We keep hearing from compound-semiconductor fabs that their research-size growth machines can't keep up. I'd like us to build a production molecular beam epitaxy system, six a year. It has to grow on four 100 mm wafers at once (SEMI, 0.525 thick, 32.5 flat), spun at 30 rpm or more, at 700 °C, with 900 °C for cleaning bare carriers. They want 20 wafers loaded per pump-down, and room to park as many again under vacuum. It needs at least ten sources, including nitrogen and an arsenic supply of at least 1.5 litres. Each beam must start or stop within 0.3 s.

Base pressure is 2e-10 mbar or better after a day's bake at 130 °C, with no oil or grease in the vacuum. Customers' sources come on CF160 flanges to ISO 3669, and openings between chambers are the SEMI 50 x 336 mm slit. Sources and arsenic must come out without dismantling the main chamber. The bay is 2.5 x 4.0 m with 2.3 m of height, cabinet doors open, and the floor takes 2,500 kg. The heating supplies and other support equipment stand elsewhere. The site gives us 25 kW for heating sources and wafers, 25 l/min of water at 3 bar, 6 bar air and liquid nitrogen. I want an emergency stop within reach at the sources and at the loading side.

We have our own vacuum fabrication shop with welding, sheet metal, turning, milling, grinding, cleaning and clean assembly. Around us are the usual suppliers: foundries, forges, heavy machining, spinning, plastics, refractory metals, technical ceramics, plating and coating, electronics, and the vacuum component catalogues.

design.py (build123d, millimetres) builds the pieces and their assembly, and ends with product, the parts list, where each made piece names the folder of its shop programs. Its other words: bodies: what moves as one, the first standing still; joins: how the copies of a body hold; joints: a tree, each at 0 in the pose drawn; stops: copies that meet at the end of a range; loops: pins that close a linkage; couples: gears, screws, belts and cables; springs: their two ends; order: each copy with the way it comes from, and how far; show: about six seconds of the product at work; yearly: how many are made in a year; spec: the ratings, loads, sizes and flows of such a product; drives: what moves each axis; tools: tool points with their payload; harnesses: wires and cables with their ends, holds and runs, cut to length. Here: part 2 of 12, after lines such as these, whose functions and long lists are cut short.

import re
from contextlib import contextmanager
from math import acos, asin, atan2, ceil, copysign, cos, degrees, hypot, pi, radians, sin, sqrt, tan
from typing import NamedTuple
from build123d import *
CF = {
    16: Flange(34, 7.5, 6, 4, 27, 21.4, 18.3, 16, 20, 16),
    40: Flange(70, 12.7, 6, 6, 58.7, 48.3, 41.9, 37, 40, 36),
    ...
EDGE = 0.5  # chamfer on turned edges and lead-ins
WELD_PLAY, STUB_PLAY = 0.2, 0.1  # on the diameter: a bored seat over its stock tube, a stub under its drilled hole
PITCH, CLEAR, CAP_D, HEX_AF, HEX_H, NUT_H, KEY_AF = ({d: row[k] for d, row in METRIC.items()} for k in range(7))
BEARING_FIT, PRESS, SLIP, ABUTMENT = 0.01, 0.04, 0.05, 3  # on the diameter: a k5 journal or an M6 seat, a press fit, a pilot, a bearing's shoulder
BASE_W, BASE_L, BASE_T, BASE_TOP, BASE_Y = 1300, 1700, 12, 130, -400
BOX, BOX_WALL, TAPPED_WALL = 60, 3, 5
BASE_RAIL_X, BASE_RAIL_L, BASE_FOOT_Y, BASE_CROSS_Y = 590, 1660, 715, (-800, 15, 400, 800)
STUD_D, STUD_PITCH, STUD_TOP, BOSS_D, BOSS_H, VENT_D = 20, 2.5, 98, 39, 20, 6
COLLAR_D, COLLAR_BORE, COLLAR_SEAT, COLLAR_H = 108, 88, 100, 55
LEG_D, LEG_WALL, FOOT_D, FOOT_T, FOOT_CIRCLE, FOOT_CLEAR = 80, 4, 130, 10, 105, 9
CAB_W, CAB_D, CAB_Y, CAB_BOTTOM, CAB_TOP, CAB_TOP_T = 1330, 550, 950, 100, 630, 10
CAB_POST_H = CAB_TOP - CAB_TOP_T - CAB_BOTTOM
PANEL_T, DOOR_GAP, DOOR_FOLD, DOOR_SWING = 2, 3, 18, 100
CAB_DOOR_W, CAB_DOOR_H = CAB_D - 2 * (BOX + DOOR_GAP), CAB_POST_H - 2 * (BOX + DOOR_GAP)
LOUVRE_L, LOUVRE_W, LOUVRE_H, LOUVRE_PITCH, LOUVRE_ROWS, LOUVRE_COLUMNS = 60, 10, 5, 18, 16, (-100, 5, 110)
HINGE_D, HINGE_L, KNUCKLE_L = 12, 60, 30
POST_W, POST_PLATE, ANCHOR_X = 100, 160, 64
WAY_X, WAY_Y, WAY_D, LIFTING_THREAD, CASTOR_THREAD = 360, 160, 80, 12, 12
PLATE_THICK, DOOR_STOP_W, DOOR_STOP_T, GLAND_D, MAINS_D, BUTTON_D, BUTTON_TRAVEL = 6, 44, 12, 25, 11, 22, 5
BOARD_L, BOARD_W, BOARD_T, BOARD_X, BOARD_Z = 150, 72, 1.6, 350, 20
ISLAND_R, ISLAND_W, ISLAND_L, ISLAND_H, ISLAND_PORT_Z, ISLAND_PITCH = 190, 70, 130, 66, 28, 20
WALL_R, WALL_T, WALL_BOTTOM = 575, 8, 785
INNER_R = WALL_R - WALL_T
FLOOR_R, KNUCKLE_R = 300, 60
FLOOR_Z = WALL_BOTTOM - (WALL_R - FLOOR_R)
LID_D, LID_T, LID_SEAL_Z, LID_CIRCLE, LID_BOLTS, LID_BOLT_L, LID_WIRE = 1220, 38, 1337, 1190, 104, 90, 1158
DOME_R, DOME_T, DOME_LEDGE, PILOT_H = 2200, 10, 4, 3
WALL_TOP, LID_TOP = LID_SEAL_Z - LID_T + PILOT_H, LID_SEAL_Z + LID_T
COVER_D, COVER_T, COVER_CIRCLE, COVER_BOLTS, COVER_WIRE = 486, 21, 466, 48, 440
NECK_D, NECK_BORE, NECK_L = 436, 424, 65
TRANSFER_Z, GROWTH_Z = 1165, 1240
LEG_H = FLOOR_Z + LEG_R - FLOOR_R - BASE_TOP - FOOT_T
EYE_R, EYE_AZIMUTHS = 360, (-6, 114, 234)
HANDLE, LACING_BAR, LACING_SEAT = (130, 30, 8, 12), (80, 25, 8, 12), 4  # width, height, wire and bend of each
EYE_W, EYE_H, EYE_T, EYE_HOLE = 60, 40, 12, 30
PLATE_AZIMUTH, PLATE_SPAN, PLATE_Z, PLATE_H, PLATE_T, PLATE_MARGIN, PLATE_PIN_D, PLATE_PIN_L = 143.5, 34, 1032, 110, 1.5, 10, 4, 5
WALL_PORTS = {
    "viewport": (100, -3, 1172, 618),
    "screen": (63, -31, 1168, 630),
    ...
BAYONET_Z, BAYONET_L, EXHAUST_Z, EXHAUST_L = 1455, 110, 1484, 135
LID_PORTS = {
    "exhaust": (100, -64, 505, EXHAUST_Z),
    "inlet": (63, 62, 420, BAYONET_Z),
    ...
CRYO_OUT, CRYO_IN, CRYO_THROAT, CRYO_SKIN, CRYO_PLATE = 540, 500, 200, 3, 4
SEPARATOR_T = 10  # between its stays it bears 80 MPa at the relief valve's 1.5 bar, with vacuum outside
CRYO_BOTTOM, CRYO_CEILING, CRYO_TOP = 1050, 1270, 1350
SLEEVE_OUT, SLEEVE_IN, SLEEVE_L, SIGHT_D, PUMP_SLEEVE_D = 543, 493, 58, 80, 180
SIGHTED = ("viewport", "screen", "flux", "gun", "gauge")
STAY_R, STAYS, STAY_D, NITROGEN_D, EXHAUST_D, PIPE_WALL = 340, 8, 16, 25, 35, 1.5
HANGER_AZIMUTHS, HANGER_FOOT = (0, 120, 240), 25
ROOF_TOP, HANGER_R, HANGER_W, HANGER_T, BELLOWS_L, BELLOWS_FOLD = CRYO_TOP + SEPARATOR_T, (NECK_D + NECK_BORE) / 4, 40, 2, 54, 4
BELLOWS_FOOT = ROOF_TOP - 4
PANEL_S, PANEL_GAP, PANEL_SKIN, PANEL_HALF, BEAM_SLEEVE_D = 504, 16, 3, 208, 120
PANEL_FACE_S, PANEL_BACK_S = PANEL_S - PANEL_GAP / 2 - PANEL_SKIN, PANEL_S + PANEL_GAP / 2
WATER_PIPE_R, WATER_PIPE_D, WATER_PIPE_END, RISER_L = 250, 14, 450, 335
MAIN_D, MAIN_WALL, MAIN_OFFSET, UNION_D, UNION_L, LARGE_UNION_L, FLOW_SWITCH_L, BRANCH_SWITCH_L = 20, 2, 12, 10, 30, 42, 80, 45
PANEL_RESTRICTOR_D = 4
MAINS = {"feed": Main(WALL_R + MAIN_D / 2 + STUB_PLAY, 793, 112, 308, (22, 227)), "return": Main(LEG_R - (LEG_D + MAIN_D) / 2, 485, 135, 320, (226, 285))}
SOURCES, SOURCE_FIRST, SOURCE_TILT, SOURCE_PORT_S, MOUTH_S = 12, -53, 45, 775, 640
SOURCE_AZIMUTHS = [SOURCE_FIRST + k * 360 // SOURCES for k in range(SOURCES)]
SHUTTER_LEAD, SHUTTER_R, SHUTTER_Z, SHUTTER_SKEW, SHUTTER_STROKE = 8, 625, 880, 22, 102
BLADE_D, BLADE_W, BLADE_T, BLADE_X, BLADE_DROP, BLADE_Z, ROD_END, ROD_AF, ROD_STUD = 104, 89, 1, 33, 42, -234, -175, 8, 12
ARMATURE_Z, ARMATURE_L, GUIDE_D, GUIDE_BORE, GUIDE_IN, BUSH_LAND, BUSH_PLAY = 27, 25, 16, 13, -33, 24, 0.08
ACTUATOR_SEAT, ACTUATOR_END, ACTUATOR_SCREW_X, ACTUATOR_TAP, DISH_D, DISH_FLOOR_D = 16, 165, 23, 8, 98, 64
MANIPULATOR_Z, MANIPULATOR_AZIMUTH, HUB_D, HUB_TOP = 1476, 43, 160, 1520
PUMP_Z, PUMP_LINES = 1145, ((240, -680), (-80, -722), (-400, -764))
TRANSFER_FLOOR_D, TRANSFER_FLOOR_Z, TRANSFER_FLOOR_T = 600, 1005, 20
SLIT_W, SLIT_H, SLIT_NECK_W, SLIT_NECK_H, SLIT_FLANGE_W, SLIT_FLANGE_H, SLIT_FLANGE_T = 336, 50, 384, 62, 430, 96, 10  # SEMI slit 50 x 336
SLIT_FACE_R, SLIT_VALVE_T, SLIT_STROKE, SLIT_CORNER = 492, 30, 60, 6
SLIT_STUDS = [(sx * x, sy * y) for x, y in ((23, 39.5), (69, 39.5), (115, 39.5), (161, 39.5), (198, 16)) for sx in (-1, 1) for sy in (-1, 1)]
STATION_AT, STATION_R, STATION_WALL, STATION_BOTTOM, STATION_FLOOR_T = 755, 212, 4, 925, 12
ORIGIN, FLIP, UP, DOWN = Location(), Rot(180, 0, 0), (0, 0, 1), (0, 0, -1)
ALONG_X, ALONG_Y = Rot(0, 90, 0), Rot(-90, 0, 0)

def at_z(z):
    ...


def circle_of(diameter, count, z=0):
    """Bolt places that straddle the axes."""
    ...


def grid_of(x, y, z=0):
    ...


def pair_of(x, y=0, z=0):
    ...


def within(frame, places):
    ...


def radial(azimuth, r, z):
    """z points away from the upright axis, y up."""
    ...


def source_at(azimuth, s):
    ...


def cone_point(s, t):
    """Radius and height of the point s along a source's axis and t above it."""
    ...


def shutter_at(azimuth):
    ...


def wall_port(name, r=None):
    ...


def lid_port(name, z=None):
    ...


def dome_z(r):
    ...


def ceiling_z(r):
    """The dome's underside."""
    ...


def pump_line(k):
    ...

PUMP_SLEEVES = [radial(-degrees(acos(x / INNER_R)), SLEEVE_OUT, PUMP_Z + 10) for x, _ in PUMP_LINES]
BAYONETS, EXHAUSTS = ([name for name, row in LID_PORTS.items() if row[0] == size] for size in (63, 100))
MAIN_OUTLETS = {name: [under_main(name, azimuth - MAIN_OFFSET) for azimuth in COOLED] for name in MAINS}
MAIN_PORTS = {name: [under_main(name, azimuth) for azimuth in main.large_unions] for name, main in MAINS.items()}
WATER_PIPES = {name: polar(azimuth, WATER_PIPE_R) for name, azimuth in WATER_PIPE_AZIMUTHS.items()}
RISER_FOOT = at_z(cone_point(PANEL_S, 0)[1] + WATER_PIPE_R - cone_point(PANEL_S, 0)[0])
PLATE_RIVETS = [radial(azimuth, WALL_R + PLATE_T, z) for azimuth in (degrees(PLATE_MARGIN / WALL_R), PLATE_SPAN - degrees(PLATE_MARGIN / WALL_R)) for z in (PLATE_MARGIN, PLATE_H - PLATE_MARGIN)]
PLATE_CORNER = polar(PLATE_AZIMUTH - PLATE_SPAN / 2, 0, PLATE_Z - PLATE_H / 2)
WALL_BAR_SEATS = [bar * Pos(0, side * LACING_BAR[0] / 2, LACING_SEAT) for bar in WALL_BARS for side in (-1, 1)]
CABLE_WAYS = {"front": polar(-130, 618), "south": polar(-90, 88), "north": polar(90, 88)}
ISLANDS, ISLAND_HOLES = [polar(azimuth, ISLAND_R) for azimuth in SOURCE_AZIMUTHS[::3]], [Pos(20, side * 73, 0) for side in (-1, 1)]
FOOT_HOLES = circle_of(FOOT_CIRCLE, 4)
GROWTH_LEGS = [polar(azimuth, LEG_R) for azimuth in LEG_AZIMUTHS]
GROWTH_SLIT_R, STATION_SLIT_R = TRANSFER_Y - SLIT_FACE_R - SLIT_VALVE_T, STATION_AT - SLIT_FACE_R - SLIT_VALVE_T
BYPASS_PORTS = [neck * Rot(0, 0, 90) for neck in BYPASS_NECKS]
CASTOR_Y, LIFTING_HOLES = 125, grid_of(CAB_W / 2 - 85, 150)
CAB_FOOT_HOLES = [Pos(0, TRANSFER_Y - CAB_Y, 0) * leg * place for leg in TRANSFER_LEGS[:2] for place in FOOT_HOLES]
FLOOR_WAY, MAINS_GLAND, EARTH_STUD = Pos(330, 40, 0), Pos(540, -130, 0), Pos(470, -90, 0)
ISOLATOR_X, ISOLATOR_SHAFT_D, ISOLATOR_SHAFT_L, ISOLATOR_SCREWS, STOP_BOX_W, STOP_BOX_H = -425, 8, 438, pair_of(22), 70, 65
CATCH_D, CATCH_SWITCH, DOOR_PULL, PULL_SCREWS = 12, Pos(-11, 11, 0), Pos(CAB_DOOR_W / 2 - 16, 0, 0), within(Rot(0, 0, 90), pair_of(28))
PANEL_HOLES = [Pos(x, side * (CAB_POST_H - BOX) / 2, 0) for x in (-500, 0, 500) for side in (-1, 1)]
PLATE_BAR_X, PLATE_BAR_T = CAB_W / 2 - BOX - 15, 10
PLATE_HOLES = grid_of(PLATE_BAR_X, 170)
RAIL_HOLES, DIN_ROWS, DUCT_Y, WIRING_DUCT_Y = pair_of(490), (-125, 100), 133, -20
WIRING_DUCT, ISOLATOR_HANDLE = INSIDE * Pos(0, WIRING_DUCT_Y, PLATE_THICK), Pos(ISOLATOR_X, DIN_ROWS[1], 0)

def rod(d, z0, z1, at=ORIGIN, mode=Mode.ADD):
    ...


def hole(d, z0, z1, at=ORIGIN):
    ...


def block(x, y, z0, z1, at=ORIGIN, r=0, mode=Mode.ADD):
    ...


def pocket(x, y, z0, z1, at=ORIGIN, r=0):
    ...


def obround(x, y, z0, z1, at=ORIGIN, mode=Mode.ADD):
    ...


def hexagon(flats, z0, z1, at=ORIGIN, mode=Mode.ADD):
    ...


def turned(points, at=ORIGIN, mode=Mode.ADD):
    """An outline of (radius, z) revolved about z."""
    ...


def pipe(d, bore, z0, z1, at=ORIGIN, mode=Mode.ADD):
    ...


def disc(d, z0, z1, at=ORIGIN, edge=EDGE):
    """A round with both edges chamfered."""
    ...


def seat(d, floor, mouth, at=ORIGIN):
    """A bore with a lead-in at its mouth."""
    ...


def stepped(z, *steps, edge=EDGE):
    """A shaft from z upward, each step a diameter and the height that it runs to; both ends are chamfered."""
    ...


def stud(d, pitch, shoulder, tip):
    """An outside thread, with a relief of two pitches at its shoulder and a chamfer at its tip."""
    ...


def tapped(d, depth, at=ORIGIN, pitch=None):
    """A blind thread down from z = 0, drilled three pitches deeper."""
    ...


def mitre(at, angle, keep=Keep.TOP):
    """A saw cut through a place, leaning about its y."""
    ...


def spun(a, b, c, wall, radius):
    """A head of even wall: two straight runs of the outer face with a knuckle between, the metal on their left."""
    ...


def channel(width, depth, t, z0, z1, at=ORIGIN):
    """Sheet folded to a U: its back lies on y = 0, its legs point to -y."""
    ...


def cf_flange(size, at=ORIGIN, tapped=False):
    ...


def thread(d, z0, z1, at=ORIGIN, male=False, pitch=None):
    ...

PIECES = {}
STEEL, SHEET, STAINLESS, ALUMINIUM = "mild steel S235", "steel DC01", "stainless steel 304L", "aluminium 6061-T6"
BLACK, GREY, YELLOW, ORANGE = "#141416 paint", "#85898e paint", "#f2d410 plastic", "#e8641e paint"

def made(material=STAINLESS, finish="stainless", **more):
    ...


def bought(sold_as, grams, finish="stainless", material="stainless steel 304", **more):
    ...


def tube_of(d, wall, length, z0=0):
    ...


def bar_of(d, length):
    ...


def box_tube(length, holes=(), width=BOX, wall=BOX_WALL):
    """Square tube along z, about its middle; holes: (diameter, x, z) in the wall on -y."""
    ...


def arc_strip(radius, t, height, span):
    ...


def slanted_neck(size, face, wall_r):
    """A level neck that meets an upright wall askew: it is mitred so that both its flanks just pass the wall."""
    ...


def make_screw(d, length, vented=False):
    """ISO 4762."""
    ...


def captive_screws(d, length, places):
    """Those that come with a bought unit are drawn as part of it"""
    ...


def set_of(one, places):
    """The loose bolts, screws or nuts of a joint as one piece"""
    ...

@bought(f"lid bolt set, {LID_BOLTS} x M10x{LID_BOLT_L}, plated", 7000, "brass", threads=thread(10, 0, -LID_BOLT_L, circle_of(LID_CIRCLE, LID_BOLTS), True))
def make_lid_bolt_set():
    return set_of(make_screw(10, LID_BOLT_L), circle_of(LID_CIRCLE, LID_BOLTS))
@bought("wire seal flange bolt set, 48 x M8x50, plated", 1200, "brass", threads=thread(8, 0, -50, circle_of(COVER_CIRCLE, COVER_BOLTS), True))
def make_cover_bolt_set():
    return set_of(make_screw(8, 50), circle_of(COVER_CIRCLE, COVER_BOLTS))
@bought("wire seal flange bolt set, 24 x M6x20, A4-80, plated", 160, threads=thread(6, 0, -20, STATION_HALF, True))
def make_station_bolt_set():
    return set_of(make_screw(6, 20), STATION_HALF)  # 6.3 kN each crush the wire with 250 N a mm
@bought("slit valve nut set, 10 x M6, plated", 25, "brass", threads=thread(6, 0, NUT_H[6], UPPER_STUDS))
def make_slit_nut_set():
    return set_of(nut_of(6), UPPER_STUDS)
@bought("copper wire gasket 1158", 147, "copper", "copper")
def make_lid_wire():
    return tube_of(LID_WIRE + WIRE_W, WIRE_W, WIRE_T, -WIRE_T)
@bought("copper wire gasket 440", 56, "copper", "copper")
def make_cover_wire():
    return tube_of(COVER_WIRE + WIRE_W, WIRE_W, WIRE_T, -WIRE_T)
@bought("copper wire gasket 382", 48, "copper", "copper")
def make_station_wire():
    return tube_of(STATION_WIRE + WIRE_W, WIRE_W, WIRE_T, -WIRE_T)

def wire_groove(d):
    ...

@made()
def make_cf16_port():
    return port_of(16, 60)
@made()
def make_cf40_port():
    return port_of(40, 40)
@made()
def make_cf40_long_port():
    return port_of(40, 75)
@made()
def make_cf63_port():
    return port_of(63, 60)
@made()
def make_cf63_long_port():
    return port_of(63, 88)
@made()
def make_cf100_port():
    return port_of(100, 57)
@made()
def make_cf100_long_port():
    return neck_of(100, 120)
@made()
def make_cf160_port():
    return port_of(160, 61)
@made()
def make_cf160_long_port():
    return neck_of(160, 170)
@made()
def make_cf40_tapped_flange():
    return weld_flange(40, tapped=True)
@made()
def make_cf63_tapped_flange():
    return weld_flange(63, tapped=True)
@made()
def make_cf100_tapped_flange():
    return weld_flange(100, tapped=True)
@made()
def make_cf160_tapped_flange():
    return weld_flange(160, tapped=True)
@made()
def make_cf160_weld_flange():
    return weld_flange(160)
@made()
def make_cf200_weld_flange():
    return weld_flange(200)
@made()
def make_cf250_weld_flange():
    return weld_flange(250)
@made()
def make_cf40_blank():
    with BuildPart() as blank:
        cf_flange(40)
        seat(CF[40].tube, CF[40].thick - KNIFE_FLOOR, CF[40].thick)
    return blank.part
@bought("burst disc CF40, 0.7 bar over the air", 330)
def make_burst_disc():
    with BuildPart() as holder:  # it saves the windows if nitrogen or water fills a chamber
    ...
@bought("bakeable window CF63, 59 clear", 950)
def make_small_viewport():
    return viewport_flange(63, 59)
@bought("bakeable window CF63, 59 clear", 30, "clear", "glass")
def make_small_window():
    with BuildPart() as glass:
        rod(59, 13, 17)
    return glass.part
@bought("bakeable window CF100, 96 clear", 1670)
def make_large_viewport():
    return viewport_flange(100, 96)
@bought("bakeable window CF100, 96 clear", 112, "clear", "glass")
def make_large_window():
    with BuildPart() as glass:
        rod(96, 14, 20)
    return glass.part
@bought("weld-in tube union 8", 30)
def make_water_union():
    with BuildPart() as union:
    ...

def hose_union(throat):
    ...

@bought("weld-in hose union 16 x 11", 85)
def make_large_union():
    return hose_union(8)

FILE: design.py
@bought(f"weld-in hose union 16 x 11, with a restrictor of {PANEL_RESTRICTOR_D}", 86)
def make_restrictor_union():
    return hose_union(PANEL_RESTRICTOR_D)  # it holds the water panel to 8 l/min, so that the sources get their share


FLOW_SOCKET = at_z(36) * ALONG_Y * at_z(32)


@bought("weld-in flow switch 24 V 1 W, 2 to 30 l/min, with a hose union 16 x 11", 380)
def make_flow_switch():
    with BuildPart() as switch:  # the heaters go off without water
        rod(WATER_PIPE_D - STUB_PLAY, -4, FLOW_SWITCH_L)
        block(30, 30, 14, 58, r=3)
        rod(14, -32, 0, FLOW_SOCKET)
        hexagon(24, 61, FLOW_SWITCH_L - 1)
        hole(8, -4, FLOW_SWITCH_L)
    return switch.part


BRANCH_LEAD = radial(180, 26, 17)


@bought("weld-in flow switch 24 V 0.2 W, set to 1 l/min, with a restrictor for 1.5 l/min, a tube union 8 and its lead", 90)
def make_branch_flow_switch():
    with BuildPart() as switch:  # one in each source's return
        rod(UNION_D - STUB_PLAY, -2, BRANCH_SWITCH_L)
        block(18, 18, 5, 29, r=3)
        rod(12, -26, 0, BRANCH_LEAD)
        hexagon(16, BRANCH_SWITCH_L - 14, BRANCH_SWITCH_L - 2)
        hole(6, -2, BRANCH_SWITCH_L)
    return switch.part


@bought("weld-on drain cock 14, with cap", 120)
def make_drain_cock():
    with BuildPart() as cock:
        rod(WATER_PIPE_D, 0, 50)
        hexagon(22, 14, 38)
        hexagon(17, 44, 54)
        rod(8, 0, 22, at_z(26) * ALONG_X)
        block(6, 30, 18, 24, at_z(26) * ALONG_X)
        hole(WATER_PIPE_D - 2 * PIPE_WALL, 0, 20)
    return cock.part


# ---------------------------------------------------------------- base, posts and legs


@made(STEEL, BLACK)
def make_base_plate():
    with BuildPart() as plate:
        block(BASE_W, BASE_L, -BASE_T, 0, Pos(0, BASE_Y, 0), r=5)
        hole(8, -BASE_T, 0, [leg * place for leg in GROWTH_LEGS for place in FOOT_HOLES])
        hole(5, -BASE_T, 0, [island * place for island in ISLANDS for place in ISLAND_HOLES])
        hole(COLLAR_SEAT, -BASE_T, 0, list(CABLE_WAYS.values()))  # they take the slings too
    return plate.part


@made("acetal (POM)", "#55595e plastic")
def make_cable_grommet():
    r, bore, spigot = COLLAR_D / 2, COLLAR_BORE / 2, (COLLAR_SEAT + 0.1) / 2
    with BuildPart() as collar:
        with BuildSketch(Plane.XZ) as section:
            Polygon((bore, -BASE_T), (spigot - 1, -BASE_T), (spigot, 2 - BASE_T), (spigot, 0), (r, 0), (r, COLLAR_H), (bore, COLLAR_H), align=None)
            fillet(section.vertices().group_by(Axis.Y)[-1], 4)
        revolve(axis=Axis.Z)
    return collar.part


@bought("valve island, 6 x 5/2 with regulators and 16 inputs, 24 V 6 W, field bus", 900, "light grey plastic", "aluminium", threads=thread(5, 0, -10, ISLAND_HOLES, male=True))
def make_valve_island():
    with BuildPart() as island:
        block(ISLAND_W, ISLAND_L + 32, 0, 6, r=4)
        block(ISLAND_W, ISLAND_L, 6, 48)
        block(ISLAND_W - 10, ISLAND_PITCH - 2, 48, ISLAND_H, [Pos(0, (k - 2.5) * ISLAND_PITCH, 0) for k in range(6)])
        captive_screws(5, 16, within(at_z(6), ISLAND_HOLES))
    return island.part


@made(STEEL, BLACK)
def make_base_rail():
    return box_tube(BASE_RAIL_L, [(STUD_D + 2, 0, side * BASE_FOOT_Y) for side in (-1, 1)])


@made(STEEL, BLACK)
def make_base_cross_member():
    return box_tube(2 * BASE_RAIL_X - BOX, [(VENT_D, 0, 0)])  # vented for welding


@made(STEEL, BLACK, threads=thread(STUD_D, -BOSS_H, 0, pitch=STUD_PITCH))
def make_foot_boss():
    with BuildPart() as boss:
        disc(BOSS_D, -BOSS_H, 0, edge=1)
        hole(STUD_D, -BOSS_H, 0)
    return boss.part


@bought("levelling foot M20 on a floor plate 130 x 130, 2000 kg", 1400, "zinc steel", STEEL, threads=thread(STUD_D, 30, STUD_TOP, male=True, pitch=STUD_PITCH))
def make_levelling_foot():
    with BuildPart() as foot:
        block(130, 130, 0, 8, r=12)
        hole(12, 0, 8, grid_of(48, 48))
        turned([(0, 8), (32, 8), (32, 12), (14, 20), (0, 20)])
        hexagon(24, 20, 30)
        rod(STUD_D, 30, STUD_TOP)
    return foot.part


@made()
def make_leg_foot():
    with BuildPart() as foot:
        pipe(FOOT_D, 20, 0, FOOT_T)
        hole(FOOT_CLEAR, 0, FOOT_T, FOOT_HOLES)
    return foot.part


@bought("socket screw set, 2 x M8x20", 30, threads=thread(8, 0, -20, FOOT_HOLES[:2], male=True))
def make_foot_screws():
    return set_of(make_screw(8, 20), FOOT_HOLES[:2])


@made()
def make_growth_leg():
    with BuildPart() as leg:
        pipe(LEG_D, LEG_D - 2 * LEG_WALL, 0, LEG_H + LEG_D)
        mitre(at_z(LEG_H), -45, Keep.BOTTOM)  # to the cone
    return leg.part


@made()
def make_transfer_leg():
    return tube_of(LEG_D, LEG_WALL, TRANSFER_FLOOR_Z - TRANSFER_FLOOR_T - CAB_TOP - FOOT_T)


@made()
def make_station_leg():
    return tube_of(LEG_D, LEG_WALL, STATION_BOTTOM - CAB_TOP - FOOT_T)


@made(STEEL, GREY)
def make_floor_post():
    return box_tube(CAB_TOP - 2 * FOOT_T, width=POST_W)


@made(STEEL, GREY)
def make_post_plate():
    with BuildPart() as plate:
        block(POST_PLATE, POST_PLATE, 0, FOOT_T, r=15)
        hole(8, 0, FOOT_T, FOOT_HOLES)  # they vent the post too
        hole(CLEAR[12], 0, FOOT_T, grid_of(ANCHOR_X, ANCHOR_X))  # M12 floor anchors: a station that is unbolted from its slit valve pulls on two with 400 N each
    return plate.part


# ---------------------------------------------------------------- cabinet


@made(STEEL, BLACK)
def make_cabinet_post():
    return box_tube(CAB_POST_H - BOX, [(VENT_D, 0, 0)])  # vented for welding


@made(STEEL, BLACK)
def make_cabinet_long_rail():
    with BuildPart() as rail:
        add(box_tube(CAB_W - 2 * BOX, wall=TAPPED_WALL))
        hole(5, 0, BOX, [at_z(place.position.X) * ALONG_Y for place in PANEL_HOLES[::2]])
    return rail.part


@made(STEEL, BLACK)
def make_cabinet_top_rail():
    return box_tube(CAB_D - 2 * BOX, [(VENT_D, 0, 0)])


@made(STEEL, BLACK)
def make_cabinet_sill():
    with BuildPart() as sill:
        add(box_tube(CAB_D, [(STUD_D + 2, 0, side * (CAB_D - BOX) / 2) for side in (-1, 1)]))  # the feet's studs rise into it
        hole(CASTOR_THREAD, -BOX, BOX, [at_z(side * CASTOR_Y) * ALONG_Y for side in (-1, 1)])
    return sill.part


@made(STEEL, BLACK)
def make_cabinet_top():
    with BuildPart() as top:
        block(CAB_W, CAB_D, -CAB_TOP_T, 0, r=6)
        hole(8, -CAB_TOP_T, 0, CAB_FOOT_HOLES)
        hole(LIFTING_THREAD, -CAB_TOP_T, 0, LIFTING_HOLES)  # for eye bolts
        hole(WAY_D, -CAB_TOP_T, 0, pair_of(WAY_X, WAY_Y))  # cable ways
    return top.part


@made(SHEET, BLACK)
def make_cabinet_back():
    with BuildPart() as panel:
        block(CAB_W - 2 * BOX, CAB_POST_H - 20, 0, PANEL_T)
        hole(CLEAR[5], 0, PANEL_T, PANEL_HOLES)
        hole(BUTTON_D + 0.3, 0, PANEL_T, ISOLATOR_HANDLE)  # IEC 60947-5-1
        hole(CLEAR[4], 0, PANEL_T, within(ISOLATOR_HANDLE, ISOLATOR_SCREWS))
    return panel.part


RAIL_TAPS = [Pos(0, y, 0) * place for y in (*DIN_ROWS, DUCT_Y, WIRING_DUCT_Y) for place in RAIL_HOLES]


@made(STEEL, BLACK)
def make_mounting_plate():
    with BuildPart() as plate:
        block(CAB_W - 2 * BOX - 6, CAB_DOOR_H, 0, PLATE_THICK)
        hole(CLEAR[5], 0, PLATE_THICK, PLATE_HOLES)
        hole(5, 0, PLATE_THICK, RAIL_TAPS)
    return plate.part


@made(STEEL, BLACK)
def make_plate_bar():
    with BuildPart() as bar:
        block(30, CAB_DOOR_H, -PLATE_BAR_T, 0)
        hole(5, -PLATE_BAR_T, 0, [Pos(0, place.position.Y, 0) for place in PLATE_HOLES[:2]])
    return bar.part


@made(SHEET, BLACK)
def make_cabinet_floor():
    with BuildPart() as floor:
        block(CAB_W - 2 * BOX, CAB_D - BOX, -PANEL_T, 0)
        hole(WAY_D, -PANEL_T, 0, FLOOR_WAY)
        hole(GLAND_D + 0.4, -PANEL_T, 0, MAINS_GLAND)
    return floor.part


@made(SHEET, BLACK)
def make_cabinet_door():
    half, rise, lip = LOUVRE_L / 2, LOUVRE_H, -LOUVRE_W / 2
    with BuildPart() as hood:
        with BuildSketch(Plane.YZ):
            Polygon((lip, -PANEL_T), (-lip, -PANEL_T), (-lip, 0), (lip, rise), align=None)
        extrude(amount=half, both=True)
        with BuildSketch(Plane.XZ):
            Polygon((-half, -PANEL_T), (half, -PANEL_T), (half, 0), (half - rise, rise), (rise - half, rise), (-half, 0), align=None)
        extrude(amount=LOUVRE_W, both=True, mode=Mode.INTERSECT)
    louvres = [Pos(x, (row - (LOUVRE_ROWS - 1) / 2) * LOUVRE_PITCH, 0) for x in LOUVRE_COLUMNS for row in range(LOUVRE_ROWS)]
    with BuildPart() as door:
        channel(CAB_DOOR_H, DOOR_FOLD, PANEL_T, -CAB_DOOR_W / 2, CAB_DOOR_W / 2, Plane.YZ.location)
        add([place * hood.part for place in louvres])
        add([place * at_z(-PANEL_T) * hood.part for place in louvres], mode=Mode.SUBTRACT)
        hole(CATCH_D + EDGE, -PANEL_T, 0, DOOR_PULL)
        hole(CLEAR[4], -PANEL_T, 0, within(DOOR_PULL, PULL_SCREWS))
    return door.part


HINGE = "weld-on flag hinge 12 x 60, three knuckles, fixed pin, blackened stainless, with a stop at 100 degrees"


@bought(HINGE, 75, "blackened steel")
def make_hinge_pin_half():
    swung, end, gap = Rot(0, 0, -DOOR_SWING), HINGE_L / 2, (KNUCKLE_L + SLIP) / 2
    with BuildPart() as half:  # with a knuckle at each end, it bears its door either way up
        rod(HINGE_D - 1, -end, end)
        block(3, 20, -end, end, Pos(1.5 - HINGE_D / 2, -10, 0))
        block(6, 20, -end, 6, swung * Pos(0, 10, 0))
        hole(HINGE_D + 4, -gap, gap)
        rod(6, -gap, gap)
    return half.part


@bought(HINGE, 30, "blackened steel")
def make_hinge_socket_half():
    with BuildPart() as half:
        rod(HINGE_D - 1, -KNUCKLE_L / 2, KNUCKLE_L / 2)
        block(3, 20, -KNUCKLE_L / 2, KNUCKLE_L / 2, Pos(1.5 - HINGE_D / 2, 10, 0))
        hole(6.1, -KNUCKLE_L / 2, KNUCKLE_L / 2)
    return half.part


@made(STEEL, BLACK, threads=thread(8, -DOOR_STOP_T, 0, CATCH_SWITCH, pitch=1))
def make_door_stop():
    with BuildPart() as stop:
        block(DOOR_STOP_W, DOOR_STOP_W, -DOOR_STOP_T, 0)
        hole(8, -DOOR_STOP_T, 0, CATCH_SWITCH)
    return stop.part


@bought("door pull 70 with magnetic catch, 40 N", 60, BLACK, "zinc", threads=thread(4, 0, 12, PULL_SCREWS))
def make_door_pull():
    with BuildPart() as pull:
        block(16, 70, 0, 20, r=4)
        pocket(12, 42, 5, 16, pair_of(8), r=3)
        rod(CATCH_D, -PANEL_T, 0)  # through the door, onto the stop
        hole(4, 0, 12, PULL_SCREWS)
    return pull.part


SWITCH_L = 32


@bought("inductive safety switch M8 x 1, 24 V 0.5 W, with cable", 20, "nickel", threads=thread(8, -DOOR_STOP_T, -1, male=True, pitch=1))
def make_door_switch():
    with BuildPart() as switch:
        rod(8, -SWITCH_L, -1)
        hexagon(13, -DOOR_STOP_T - 4, -DOOR_STOP_T)
    return switch.part


EMERGENCY_STOP = "latching emergency stop with two break contacts, in a yellow steel box on a weld-on foot"


@bought(EMERGENCY_STOP, 420, "#f2d410 paint")
def make_stop_button_box():
    with BuildPart() as box:
        block(STOP_BOX_W, STOP_BOX_W, 10 - STOP_BOX_H, 0, r=6)
        block(6, 50, -STOP_BOX_H, 0)
        stepped(0, (60, 1), (30, 11))
        hole(14.2, 0, 11)
        hole(18.2, -BUTTON_TRAVEL, 3)
    return box.part


@bought(EMERGENCY_STOP, 14, "red plastic", "PA6")
def make_stop_button_head():
    with BuildPart() as head:
        rod(40, 20, 39)
        fillet(head.edges().sort_by(Axis.Z)[-1], 9)
        stepped(0, (18, 3), (14, 21))
    return head.part


ISOLATOR_DRIVE = "lockable rotary switch handle with detents, yellow plate and extension shaft"


@bought(ISOLATOR_DRIVE, 250, "red plastic", "PA6", threads=thread(4, 0, 11, ISOLATOR_SCREWS))
def make_isolator_handle():
    with BuildPart() as handle:  # on its plate; its square shaft is drawn round
        block(65, 65, 0, 12, r=6)
        stepped(-ISOLATOR_SHAFT_L, (ISOLATOR_SHAFT_D, 12), (44, 18))
        block(14, 56, 18, 38, r=5)
        hole(4, 0, 11, ISOLATOR_SCREWS)
    return handle.part


@bought("snap-in cable gland for a hole of 25 and a cable of 11", 24, "grey plastic", "PA6")
def make_mains_gland():
    r = GLAND_D / 2
    with BuildPart() as gland:
        turned([(0, -26), (r, -26), (r, PANEL_T), (r + 0.7, PANEL_T), (r - 0.5, 10), (0, 10)])
        hexagon(29, -6, 0, [ORIGIN, at_z(-14)])
        hole(MAINS_D, -26, 10)
        hole(GLAND_D - 3, 0, 10)
    return gland.part


@bought("weld-on earth stud M6 with its contact face", 12)
def make_earth_stud():
    with BuildPart() as earth:
        stepped(0, (16, 6), (6, 22))
    return earth.part


def way_grommet(t):
    with BuildPart() as grommet:
        stepped(-t - 2, (WAY_D + 6, -t), (WAY_D, 0), (WAY_D + 10, 3), edge=1)
        hole(WAY_D - 8, -t - 2, 3)
    return grommet.part


@bought("rubber grommet for a hole of 80 in 10", 25, "black rubber", "rubber EPDM")
def make_top_grommet():
    return way_grommet(CAB_TOP_T)


@bought("rubber grommet for a hole of 80 in 2", 15, "black rubber", "rubber EPDM")
def make_floor_grommet():
    return way_grommet(PANEL_T)


@bought("swivel castor 75, stem M12 x 60, 150 kg", 620, "black plastic", STEEL, threads=thread(CASTOR_THREAD, 0, BOX, male=True))
def make_castor():
    with BuildPart() as castor:
        rod(CASTOR_THREAD, 0, BOX)
        hexagon(32, -5, 0)
        rod(44, -18, -5)
        block(3, 36, -68, -16, pair_of(15, 6))
        rod(75, -11, 11, Pos(0, 14, -58) * ALONG_X)
        rod(12, -19, 19, Pos(0, 14, -58) * ALONG_X)
    return castor.part


@bought("cable trunking 45 x 40, 1140 long, with screws", 700, "#6f7882 plastic", "PVC", threads=thread(5, 0, -6, RAIL_HOLES, male=True))
def make_cable_duct():
    with BuildPart() as duct:
        block(1140, 45, 0, 40)
        pocket(1140, 41, 2, 38)
        captive_screws(5, 8, within(at_z(2), RAIL_HOLES))
        hole(10, 38, 40, RAIL_HOLES)
    return duct.part


DUCT_W, DUCT_H, DUCT_PITCH, DUCT_SLOTS = 60, 80, 25, 41


@bought("slotted wiring duct 60 x 80, 1050 long, with screws", 560, "#6f7882 plastic", "PVC", threads=thread(5, 0, -6, RAIL_HOLES, male=True))
def make_wiring_duct():
    length = (DUCT_SLOTS + 1) * DUCT_PITCH
    with BuildPart() as duct:
        block(length, DUCT_W, 0, DUCT_H)
        pocket(length, DUCT_W - 4, 2, DUCT_H - 2)
        pocket(length, DUCT_W - 12, 2, DUCT_H)
        pocket(DUCT_PITCH - 7, DUCT_W, 10, DUCT_H, [Pos((k - DUCT_SLOTS // 2) * DUCT_PITCH, 0, 0) for k in range(DUCT_SLOTS)])
        captive_screws(5, 8, within(at_z(2), RAIL_HOLES))
    return duct.part


@bought("DIN rail 35 x 7.5, 1000 long, with screws", 330, "zinc steel", STEEL, threads=thread(5, 0, -7, RAIL_HOLES, male=True))
def make_din_rail():
    with BuildPart() as rail:  # EN 60715
        block(1000, 27, 0, 7.5)
        block(1000, 35, 6.5, 7.5)
        pocket(1000, 25, 1, 7.5)
        captive_screws(5, 8, within(at_z(1), RAIL_HOLES))
    return rail.part


# Switchgear: sold as, grams, finish, width, height, depth, row, and places along it
SWITCHGEAR = {
    "Isolator": ("main isolator switch 400 V 63 A, 3 poles", 380, "light grey", 72, 85, 76, 1, (ISOLATOR_X,)),
    "Breaker": ("circuit breaker 400 V 6 A, 3 poles", 340, "light grey", 54, 85, 76, 1, (-350, -275)),
    "Contactor": ("contactor 400 V 25 A, coil 24 V", 560, "dark grey", 45, 85, 100, 1, (-200,)),
    "Servo supply": ("power supply 3 x 400 V to 48 V 480 W", 1500, "silver", 86, 125, 130, 1, (-125,)),
    "Servo drive": ("servo drive 48 V 200 W", 450, "black", 40, 130, 110, 1, (-50, 0, 50, 100)),
    "Stepper drive": ("stepper drive 48 V 100 W", 150, "black", 30, 130, 110, 1, (150, 200)),
    "Control supply": ("power supply 3 x 400 V to 24 V 120 W, current limited", 700, "silver", 63, 125, 120, 1, (275,)),
    "Pilot block": ("pilot valve block, 3 x 5/2 bistable and 3 x 3/2, 24 V 6 W, field bus", 600, "light grey", 120, 100, 70, 1, (400,)),
    "Earth terminal": ("earth terminal block, 4 x 4 mm2", 90, "green", 26, 56, 50, 0, (-450,)),
    "Controller": ("programmable controller 24 V 15 W, 64 inputs, 32 outputs, 2 thermocouples", 900, "dark grey", 240, 100, 80, 0, (-275,)),
    "Safety relay": ("safety relay 24 V 5 W, two channels, three zones, for two stop buttons and three door switches", 480, "yellow", 90, 100, 110, 0, (-100,)),
    "Terminal row": ("terminal block row, two tiers of 40 x 2.5 mm2, with bridges", 400, "grey", 248, 56, 50, 0, (100,)),
}
for device, (sold_as, grams, colour, *_) in SWITCHGEAR.items():
    PIECES[device] = {"bought": f"{sold_as}, DIN rail", "grams": grams, "material": "PA6", "finish": "aluminium" if colour == "silver" else f"{colour} plastic"}


def rail_claw(width):
    pocket(width, 33.6, 4, 6.5)
    pocket(width, 35, 6.5, 7.5)


def make_switchgear(name):
    width, height, depth = SWITCHGEAR[name][3:6]
    with BuildPart() as device:
        block(width, height, 4, 0.7 * depth)
        block(width, height / 2, 0.7 * depth, depth)
        rail_claw(width)
        if name == "Isolator":
            hole(ISOLATOR_SHAFT_D + 0.2, depth - 22, depth)
    return device.part


@bought("board carrier 72 x 150, DIN rail", 90, "green plastic", "PA6")
def make_board_carrier():
    with BuildPart() as carrier:
        block(BOARD_L + 6, BOARD_W + 5, 4, BOARD_Z + 4)
        pocket(BOARD_L - 4, BOARD_W - 4, 10, BOARD_Z)
        pocket(BOARD_L + 0.4, BOARD_W + 0.4, BOARD_Z, BOARD_Z + BOARD_T + 0.1)
        pocket(BOARD_L + 0.4, BOARD_W - 1, BOARD_Z, BOARD_Z + 4)
        rail_claw(BOARD_L + 6)
    return carrier.part


@made("FR4", "green plastic")
def make_interlock_board():
    with BuildPart() as board:
        block(BOARD_L, BOARD_W, 0, BOARD_T)
    return board.part


# ---------------------------------------------------------------- growth chamber


def slit_opening(at, depth=250):
    obround(SLIT_NECK_W + WELD_PLAY, SLIT_NECK_H + WELD_PLAY, -depth, 0, at, Mode.SUBTRACT)


def openings(rows):
    """rows: a tube's diameter, how far down from its places the hole for it is bored, and those places."""
    for d, depth, places in rows:
        hole(d + WELD_PLAY, -depth, 0, places)


SHELL_OPENINGS = [
    *[(CF[row[0]].tube, 90, [wall_port(name)]) for name, row in WALL_PORTS.items()],
    (CF[100].tube, 130, [shutter_at(azimuth) for azimuth in SOURCE_AZIMUTHS]),
    (CF[200].tube, 600, [pump_line(k) for k in range(len(PUMP_LINES))]),
    (CF[40].tube, 200, BYPASS_PORTS[:1]),
]
HEAD_OPENINGS = [
    (CF[160].tube, 90, [source_at(azimuth, SOURCE_PORT_S) for azimuth in SOURCE_AZIMUTHS]),
    (CF[63].tube, 2 * WALL_T, [at_z(FLOOR_Z) * FLIP]),
    (WATER_PIPE_D, 2 * WALL_T, [place * at_z(FLOOR_Z) * FLIP for place in WATER_PIPES.values()]),
]
DOME_OPENINGS = [(CF[row[0]].tube, 200, [lid_port(name)]) for name, row in LID_PORTS.items()]
SKIN_OPENINGS = [(SIGHT_D, SLEEVE_L, [wall_port(name, SLEEVE_OUT) for name in SIGHTED]), (PUMP_SLEEVE_D, SLEEVE_L, PUMP_SLEEVES)]
BEAM_OPENINGS = [(BEAM_SLEEVE_D, 60, [source_at(azimuth, PANEL_S + 30) for azimuth in SOURCE_AZIMUTHS])]
PIPE_OPENINGS = [(WATER_PIPE_D, 40, [place * RISER_FOOT for place in WATER_PIPES.values()])]


@made()
def make_chamber_shell():
    with BuildPart() as shell:
        pipe(2 * WALL_R, 2 * INNER_R, WALL_BOTTOM, WALL_TOP)
        openings(SHELL_OPENINGS)
        slit_opening(radial(90, GROWTH_SLIT_R, TRANSFER_Z))
        hole(PLATE_PIN_D, -PLATE_PIN_L - EDGE, 0, within(PLATE_CORNER, PLATE_RIVETS))  # blind, half through the wall
        hole(LACING_BAR[2] + STUB_PLAY, -LACING_SEAT, 0, WALL_BAR_SEATS)
    return shell.part


@made()
def make_bottom_head():
    with BuildPart() as head:  # under 1 bar its flat floor bears 90 MPa and sinks 1 mm
        spun((0, FLOOR_Z), (FLOOR_R, FLOOR_Z), (WALL_R + 10, WALL_BOTTOM + 10), WALL_T, KNUCKLE_R)
        hole(LID_D, WALL_BOTTOM, WALL_TOP)
        openings(HEAD_OPENINGS)
    return head.part


@made()
def make_body_flange():
    with BuildPart() as flange:
        disc(LID_D, -LID_T, 0, edge=1.5)
        hole(2 * INNER_R, -LID_T, 0)
        seat(2 * WALL_R + 1, WALL_TOP - LID_SEAL_Z, -LID_T)  # centres the shell
        wire_groove(LID_WIRE)
        hole(10, -LID_T, 0, circle_of(LID_CIRCLE, LID_BOLTS))
    return flange.part


@made()
def make_lid_flange():
    with BuildPart() as flange:
        disc(LID_D, 0, LID_T, edge=1.5)
        hole(2 * (INNER_R - DOME_LEDGE), 0, LID_T)
        seat(2 * INNER_R + WELD_PLAY, ceiling_z(INNER_R) - LID_SEAL_Z, LID_T)  # the dome lies on this ledge
        hole(CLEAR[10], 0, LID_T, circle_of(LID_CIRCLE, LID_BOLTS))
    return flange.part


@made()
def make_lid_dome():
    radii = (NECK_D + WELD_PLAY) / 2, EYE_R, INNER_R
    with BuildPart() as dome:  # it bears 1 bar; buckling takes 14
        with BuildSketch(Plane.XZ):
            with BuildLine():
                outer = ThreePointArc(*[(r, dome_z(r)) for r in radii])
                inner = ThreePointArc(*[(r, ceiling_z(r)) for r in radii])
                Line(outer @ 0, inner @ 0)
                Line(outer @ 1, inner @ 1)
            make_face()
        revolve(axis=Axis.Z)
        openings(DOME_OPENINGS)
    return dome.part


@made()
def make_neck_flange():
    with BuildPart() as neck:
        turned([(NECK_BORE / 2, -NECK_L), (NECK_D / 2, -NECK_L), (NECK_D / 2, -COVER_T), (COVER_D / 2, -COVER_T), (COVER_D / 2, -1), (COVER_D / 2 - 1, 0), (NECK_BORE / 2, 0)])
        wire_groove(COVER_WIRE)
        hole(8, -COVER_T, 0, circle_of(COVER_CIRCLE, COVER_BOLTS))
    return neck.part


@made()
def make_lifting_eye():
    with BuildPart() as eye:
        with BuildSketch(Plane.YZ):
            Rectangle(EYE_W, EYE_H, align=(Align.CENTER, Align.MIN))
            with Locations((0, EYE_H)):
                Circle(EYE_W / 2)
                Circle(EYE_HOLE / 2, mode=Mode.SUBTRACT)
        extrude(amount=EYE_T / 2, both=True)
    return eye.part


@made(finish="titanium")
def make_rating_plate():
    with BuildPart() as plate:
        add(arc_strip(WALL_R, PLATE_T, PLATE_H, PLATE_SPAN))
        hole(CLEAR[4], -2 * PLATE_T, 1, PLATE_RIVETS)
    return plate.part


@bought("round-head grooved pin 4 x 5, stainless", 1)
def make_plate_pin():
    with BuildPart() as pin:
        rod(8, 0, 3)
        fillet(pin.edges().sort_by(Axis.Z)[-1], 2.5)
        rod(PLATE_PIN_D, -PLATE_PIN_L, 0)
    return pin.part

def ring_main(name):
    main = MAINS[name]
    with BuildPart() as ring:
        with BuildSketch(Plane.XZ.rotated((0, 0, main.start))):
            with Locations((main.radius, main.z)):
                Circle(MAIN_D / 2)
                Circle(MAIN_D / 2 - MAIN_WALL, mode=Mode.SUBTRACT)
        revolve(axis=Axis.Z, revolution_arc=main.span)
        hole(UNION_D, -7, 1, MAIN_OUTLETS[name])
        hole(WATER_PIPE_D, -7, 1, MAIN_PORTS[name])
    return ring.part


@made()
def make_water_main():
    return ring_main("feed")


@made()
def make_return_main():
    return ring_main("return")


@made()
def make_water_main_end():
    return bar_of(MAIN_D, 3)


def slit_neck(face_r, wall_r):
    """Its face looks to +z; the far end follows the inside of the chamber's wall."""
    with BuildPart() as neck:
        obround(SLIT_FLANGE_W, SLIT_FLANGE_H, -SLIT_FLANGE_T, 0)
        obround(SLIT_NECK_W, SLIT_NECK_H, -face_r, 0)
        hole(2 * wall_r, -SLIT_H, SLIT_H, at_z(-face_r) * ALONG_Y)
        pocket(SLIT_W + SLIT_CORNER, SLIT_H + 2, -face_r, 0, r=SLIT_CORNER)  # its round corners clear the slit
        hole(CLEAR[6], -SLIT_FLANGE_T, 0, [Pos(x, y, 0) for x, y in SLIT_STUDS])
    return neck.part


@made()
def make_growth_slit_neck():
    return slit_neck(GROWTH_SLIT_R, INNER_R)


def bayonet(size, collar, sleeve, cold_pipe, length):
    back = CF[size].thick
    with BuildPart() as fitting:
        cf_flange(size)
        disc(collar, back - 1, back + 18)
        disc(sleeve, back, length)
        hole(cold_pipe + WELD_PLAY, 0, length)
        hole(cold_pipe + 5, 0, length - 10)  # vacuum gap round the cold pipe
    return fitting.part


@made()
def make_nitrogen_bayonet():
    return bayonet(63, 60, 36, NITROGEN_D, BAYONET_L)


@made()
def make_exhaust_bayonet():
    return bayonet(100, 88, 46, EXHAUST_D, EXHAUST_L)


@bought("capacitive level sensor for liquid nitrogen, weld-on, probe 8 x 280, 24 V 1 W", 260)
def make_level_sensor():
    with BuildPart() as sensor:
        rod(8, -280, 0)
        rod(NITROGEN_D, 0, 20)
        hexagon(27, 20, 30)
        rod(16, 30, 44)
    return sensor.part


@bought("cryogenic relief valve 1.5 bar, weld-on 25", 190)
def make_nitrogen_relief_valve():
    with BuildPart() as valve:
        rod(NITROGEN_D, 0, 48)
        hexagon(27, 16, 26)
        hole(NITROGEN_D - 2 * PIPE_WALL, 0, 14)
        hole(8, -NITROGEN_D, NITROGEN_D, at_z(37) * ALONG_X)
    return valve.part


# ---------------------------------------------------------------- cryopanel and water panel


def cryo_skin(radius, top):
    with BuildPart() as skin:
        pipe(2 * radius, 2 * (radius - CRYO_SKIN), CRYO_BOTTOM, top)
        openings(SKIN_OPENINGS)
        slit_opening(radial(90, SLEEVE_OUT, TRANSFER_Z))
    return skin.part


@made()
def make_cryopanel_outer_skin():
    return cryo_skin(CRYO_OUT, CRYO_TOP)


@made()
def make_cryopanel_inner_skin():
    return cryo_skin(CRYO_IN, CRYO_CEILING)


@made()
def make_cryopanel_foot_ring():
    return tube_of(2 * CRYO_OUT, CRYO_OUT - CRYO_IN + CRYO_SKIN, CRYO_PLATE)


@made()
def make_separator_floor():
    return tube_of(2 * CRYO_IN, CRYO_IN - CRYO_THROAT, SEPARATOR_T)


@made()
def make_separator_throat():
    return tube_of(2 * (CRYO_THROAT + CRYO_SKIN), CRYO_SKIN, CRYO_TOP - CRYO_CEILING - SEPARATOR_T)


@made()
def make_separator_stay():
    return bar_of(STAY_D, CRYO_TOP - CRYO_CEILING)


@made()
def make_separator_roof():
    with BuildPart() as roof:
        pipe(2 * CRYO_OUT, 2 * CRYO_THROAT, 0, SEPARATOR_T)
        hole(STAY_D + WELD_PLAY, 0, SEPARATOR_T, circle_of(2 * STAY_R, STAYS))
        hole(NITROGEN_D + WELD_PLAY, 0, SEPARATOR_T, [lid_port(name, 0) for name in BAYONETS])
        hole(EXHAUST_D + WELD_PLAY, 0, SEPARATOR_T, [lid_port(name, 0) for name in EXHAUSTS])
    return roof.part


@made()
def make_panel_hanger():
    t, x, top = HANGER_T, HANGER_T / 2, MANIPULATOR_Z - NECK_L
    with BuildPart() as strap:  # thin, so that it leads little heat and gives as the cold panel shrinks
        with BuildSketch(Plane.XZ) as bend:
            Polygon((-x, top), (-x, ROOF_TOP), (HANGER_FOOT, ROOF_TOP), (HANGER_FOOT, ROOF_TOP + t), (x, ROOF_TOP + t), (x, top), align=None)
            fillet(bend.vertices().sort_by_distance((x, ROOF_TOP + t))[0], t)
            fillet(bend.vertices().sort_by_distance((-x, ROOF_TOP))[0], 2 * t)
        extrude(amount=HANGER_W / 2, both=True)
    return strap.part


def cold_bellows(d):
    """It takes the 1.5 by which the panel draws in at 77 K."""
    return tube_of(d, BELLOWS_FOLD, BELLOWS_L)


@made("stainless steel 316L")
def make_nitrogen_bellows():
    return cold_bellows(NITROGEN_D)


@made("stainless steel 316L")
def make_exhaust_bellows():
    return cold_bellows(EXHAUST_D)


@made()
def make_nitrogen_pipe():
    return tube_of(NITROGEN_D, PIPE_WALL, BAYONET_Z + BAYONET_L - BELLOWS_FOOT - BELLOWS_L)


@made()
def make_exhaust_pipe():
    return tube_of(EXHAUST_D, PIPE_WALL, EXHAUST_Z + EXHAUST_L - BELLOWS_FOOT - BELLOWS_L)


def panel_cone(s):
    turned([cone_point(s, -PANEL_HALF), cone_point(s + PANEL_SKIN, -PANEL_HALF), cone_point(s + PANEL_SKIN, PANEL_HALF), cone_point(s, PANEL_HALF)])
    openings(BEAM_OPENINGS)


@made()
def make_water_panel_face():
    with BuildPart() as cone:
        panel_cone(PANEL_FACE_S)
    return cone.part


@made()
def make_water_panel_back():
    with BuildPart() as cone:
        panel_cone(PANEL_BACK_S)
        openings(PIPE_OPENINGS)
    return cone.part


def panel_rim(t0, t1):
    near, far = PANEL_S - PANEL_GAP / 2, PANEL_S + PANEL_GAP / 2
    with BuildPart() as rim:
        turned([cone_point(near, t0), cone_point(far, t0), cone_point(far, t1), cone_point(near, t1)])
    return rim.part


@made()
def make_water_panel_outer_rim():
    return panel_rim(PANEL_HALF - PANEL_SKIN, PANEL_HALF)


@made()
def make_water_panel_inner_rim():
    return panel_rim(-PANEL_HALF, PANEL_SKIN - PANEL_HALF)


@made()
def make_water_pipe():
    with BuildPart() as tube:
        pipe(WATER_PIPE_D, WATER_PIPE_D - 2 * PIPE_WALL, WATER_PIPE_END, CRYO_BOTTOM)
        mitre(RISER_FOOT * at_z(-10), -SOURCE_TILT, Keep.BOTTOM)  # flush with the panel's back
    return tube.part


@made()
def make_return_pipe():
    with BuildPart() as tube:
        pipe(WATER_PIPE_D, WATER_PIPE_D - 2 * PIPE_WALL, WATER_PIPE_END, CRYO_BOTTOM)
        mitre(RISER_FOOT, SOURCE_TILT / 2, Keep.BOTTOM)
    return tube.part


@made()
def make_panel_riser():
    with BuildPart() as tube:  # the water leaves from the panel's top, and takes the air with it
        pipe(WATER_PIPE_D, WATER_PIPE_D - 2 * PIPE_WALL, -WATER_PIPE_D, RISER_L)
        mitre(ORIGIN, -SOURCE_TILT / 2)
    return tube.part


@made()
def make_beam_sleeve():
    return tube_of(BEAM_SLEEVE_D, 2, 28, -16)


@made()
def make_sight_sleeve():
    return tube_of(SIGHT_D, 2, SLEEVE_L, -SLEEVE_L)


@made()
def make_pump_sleeve():
    return tube_of(PUMP_SLEEVE_D, 2, SLEEVE_L, -SLEEVE_L)


SLIT_FLAT = (SLIT_NECK_W - SLIT_NECK_H) / 2
SLEEVE_ENDS = [(radius - SLEEVE_OUT, round(sqrt(radius**2 - x**2)) - SLEEVE_OUT) for radius, x in ((SLEEVE_OUT, SLIT_FLAT), (SLEEVE_IN, SLIT_NECK_W / 2))]  # z of each end's middle and flanks


@made()
def make_slit_sleeve():
    (_, outer), (_, inner) = SLEEVE_ENDS
    with BuildPart() as sleeve:
        obround(SLIT_NECK_W, SLIT_NECK_H, -SLEEVE_OUT, 1)
        obround(SLIT_NECK_W - 2 * CRYO_SKIN, SLIT_NECK_H - 2 * CRYO_SKIN, -SLEEVE_OUT, 1, mode=Mode.SUBTRACT)
        with BuildSketch(Plane.XZ):  # its flat sides follow the skins
            with BuildLine():
                for middle, flank in SLEEVE_ENDS:
                    ThreePointArc((-SLIT_FLAT, flank), (0, middle), (SLIT_FLAT, flank))
                for x in (-SLIT_FLAT, SLIT_FLAT):
                    Polyline((x, outer), (2 * x, outer), (2 * x, inner), (x, inner))
            make_face()
        extrude(amount=SLIT_NECK_H, both=True, mode=Mode.INTERSECT)
    return sleeve.part


# ---------------------------------------------------------------- shutters

GUIDE_END, ROD_FLATS = ARMATURE_Z + ARMATURE_L + SHUTTER_STROKE, Rot(0, 0, 30)
SHUTTER_DRIVE = "magnet-coupled air cylinder with inner follower, stroke 102, 1 bar, cushioned at both ends, two reed sensors"
ACTUATOR_SCREWS = pair_of(ACTUATOR_SCREW_X, z=ACTUATOR_SEAT)
BLADE_SCREWS = [radial(-90, ROD_AF / 2, ROD_END + z) for z in (8, 17)]
ACTUATOR_PORTS = [Pos(0, -32, z) * Rot(90, 0, 0) for z in (86, 100, 114)]  # air to open, sensors, air to shut


@made()
def make_shutter_port():
    return slanted_neck(100, shutter_at(0), INNER_R)


@made()
def make_shutter_flange():
    with BuildPart() as flange:
        cf_flange(100)
        turned([(0, ACTUATOR_SEAT), (DISH_FLOOR_D / 2, ACTUATOR_SEAT), (DISH_D / 2, CF[100].thick), (0, CF[100].thick)], mode=Mode.SUBTRACT)
        seat(GUIDE_D + STUB_PLAY, 0, ACTUATOR_SEAT)
        tapped(4, ACTUATOR_TAP, ACTUATOR_SCREWS)
    return flange.part


@made("stainless steel 316L")
def make_shutter_guide():
    with BuildPart() as guide:  # the magnets couple through its wall
        disc(GUIDE_D, GUIDE_IN, GUIDE_END + 5, edge=0.3)
        hole(GUIDE_BORE, GUIDE_IN, GUIDE_END)
    return guide.part


@made("stainless steel 316L", "titanium")
def make_shutter_bush():
    tight, free, land = (GUIDE_BORE + 0.04) / 2, GUIDE_BORE / 2 - 0.3, GUIDE_IN + BUSH_LAND
    with BuildPart() as bush:  # its hexagon keeps the blade level, and runs dry on a carbon coat
        turned([(0, GUIDE_IN), (tight - 0.3, GUIDE_IN), (tight, GUIDE_IN + 0.3), (tight, land - 1), (free, land), (free, ARMATURE_Z - 0.3), (free - 0.3, ARMATURE_Z), (0, ARMATURE_Z)])
        hexagon(ROD_AF + BUSH_PLAY, GUIDE_IN, ARMATURE_Z, ROD_FLATS, Mode.SUBTRACT)
        hole(9.5, GUIDE_IN + BUSH_LAND, ARMATURE_Z)
    return bush.part


@made("molybdenum", "titanium", threads=[*thread(6, ARMATURE_Z + 2, ARMATURE_Z + ROD_STUD, male=True), *thread(4, 0, -ROD_AF, BLADE_SCREWS)])
def make_shutter_rod():
    with BuildPart() as push_rod:
        hexagon(ROD_AF, ROD_END, ARMATURE_Z, ROD_FLATS)
        stud(6, PITCH[6], ARMATURE_Z, ARMATURE_Z + ROD_STUD)
        hole(4, -ROD_AF, 0, BLADE_SCREWS)
    return push_rod.part


@bought(SHUTTER_DRIVE, 22, "nickel", threads=thread(6, ARMATURE_Z, ARMATURE_Z + ROD_STUD + 3))
def make_shutter_armature():
    with BuildPart() as armature:  # magnets in a welded can
        rod(GUIDE_BORE - 0.1, ARMATURE_Z, ARMATURE_Z + ARMATURE_L)
        hole(6, ARMATURE_Z, ARMATURE_Z + ROD_STUD + 3)
        hole(2, ARMATURE_Z, ARMATURE_Z + ARMATURE_L, [ORIGIN, Pos(0, GUIDE_BORE / 2, 0)])  # vents
    return armature.part


def blade_outline():
    with BuildSketch() as outline:
        Circle(BLADE_D / 2)
        Rectangle(BLADE_W, BLADE_D, mode=Mode.INTERSECT)
    return outline.sketch
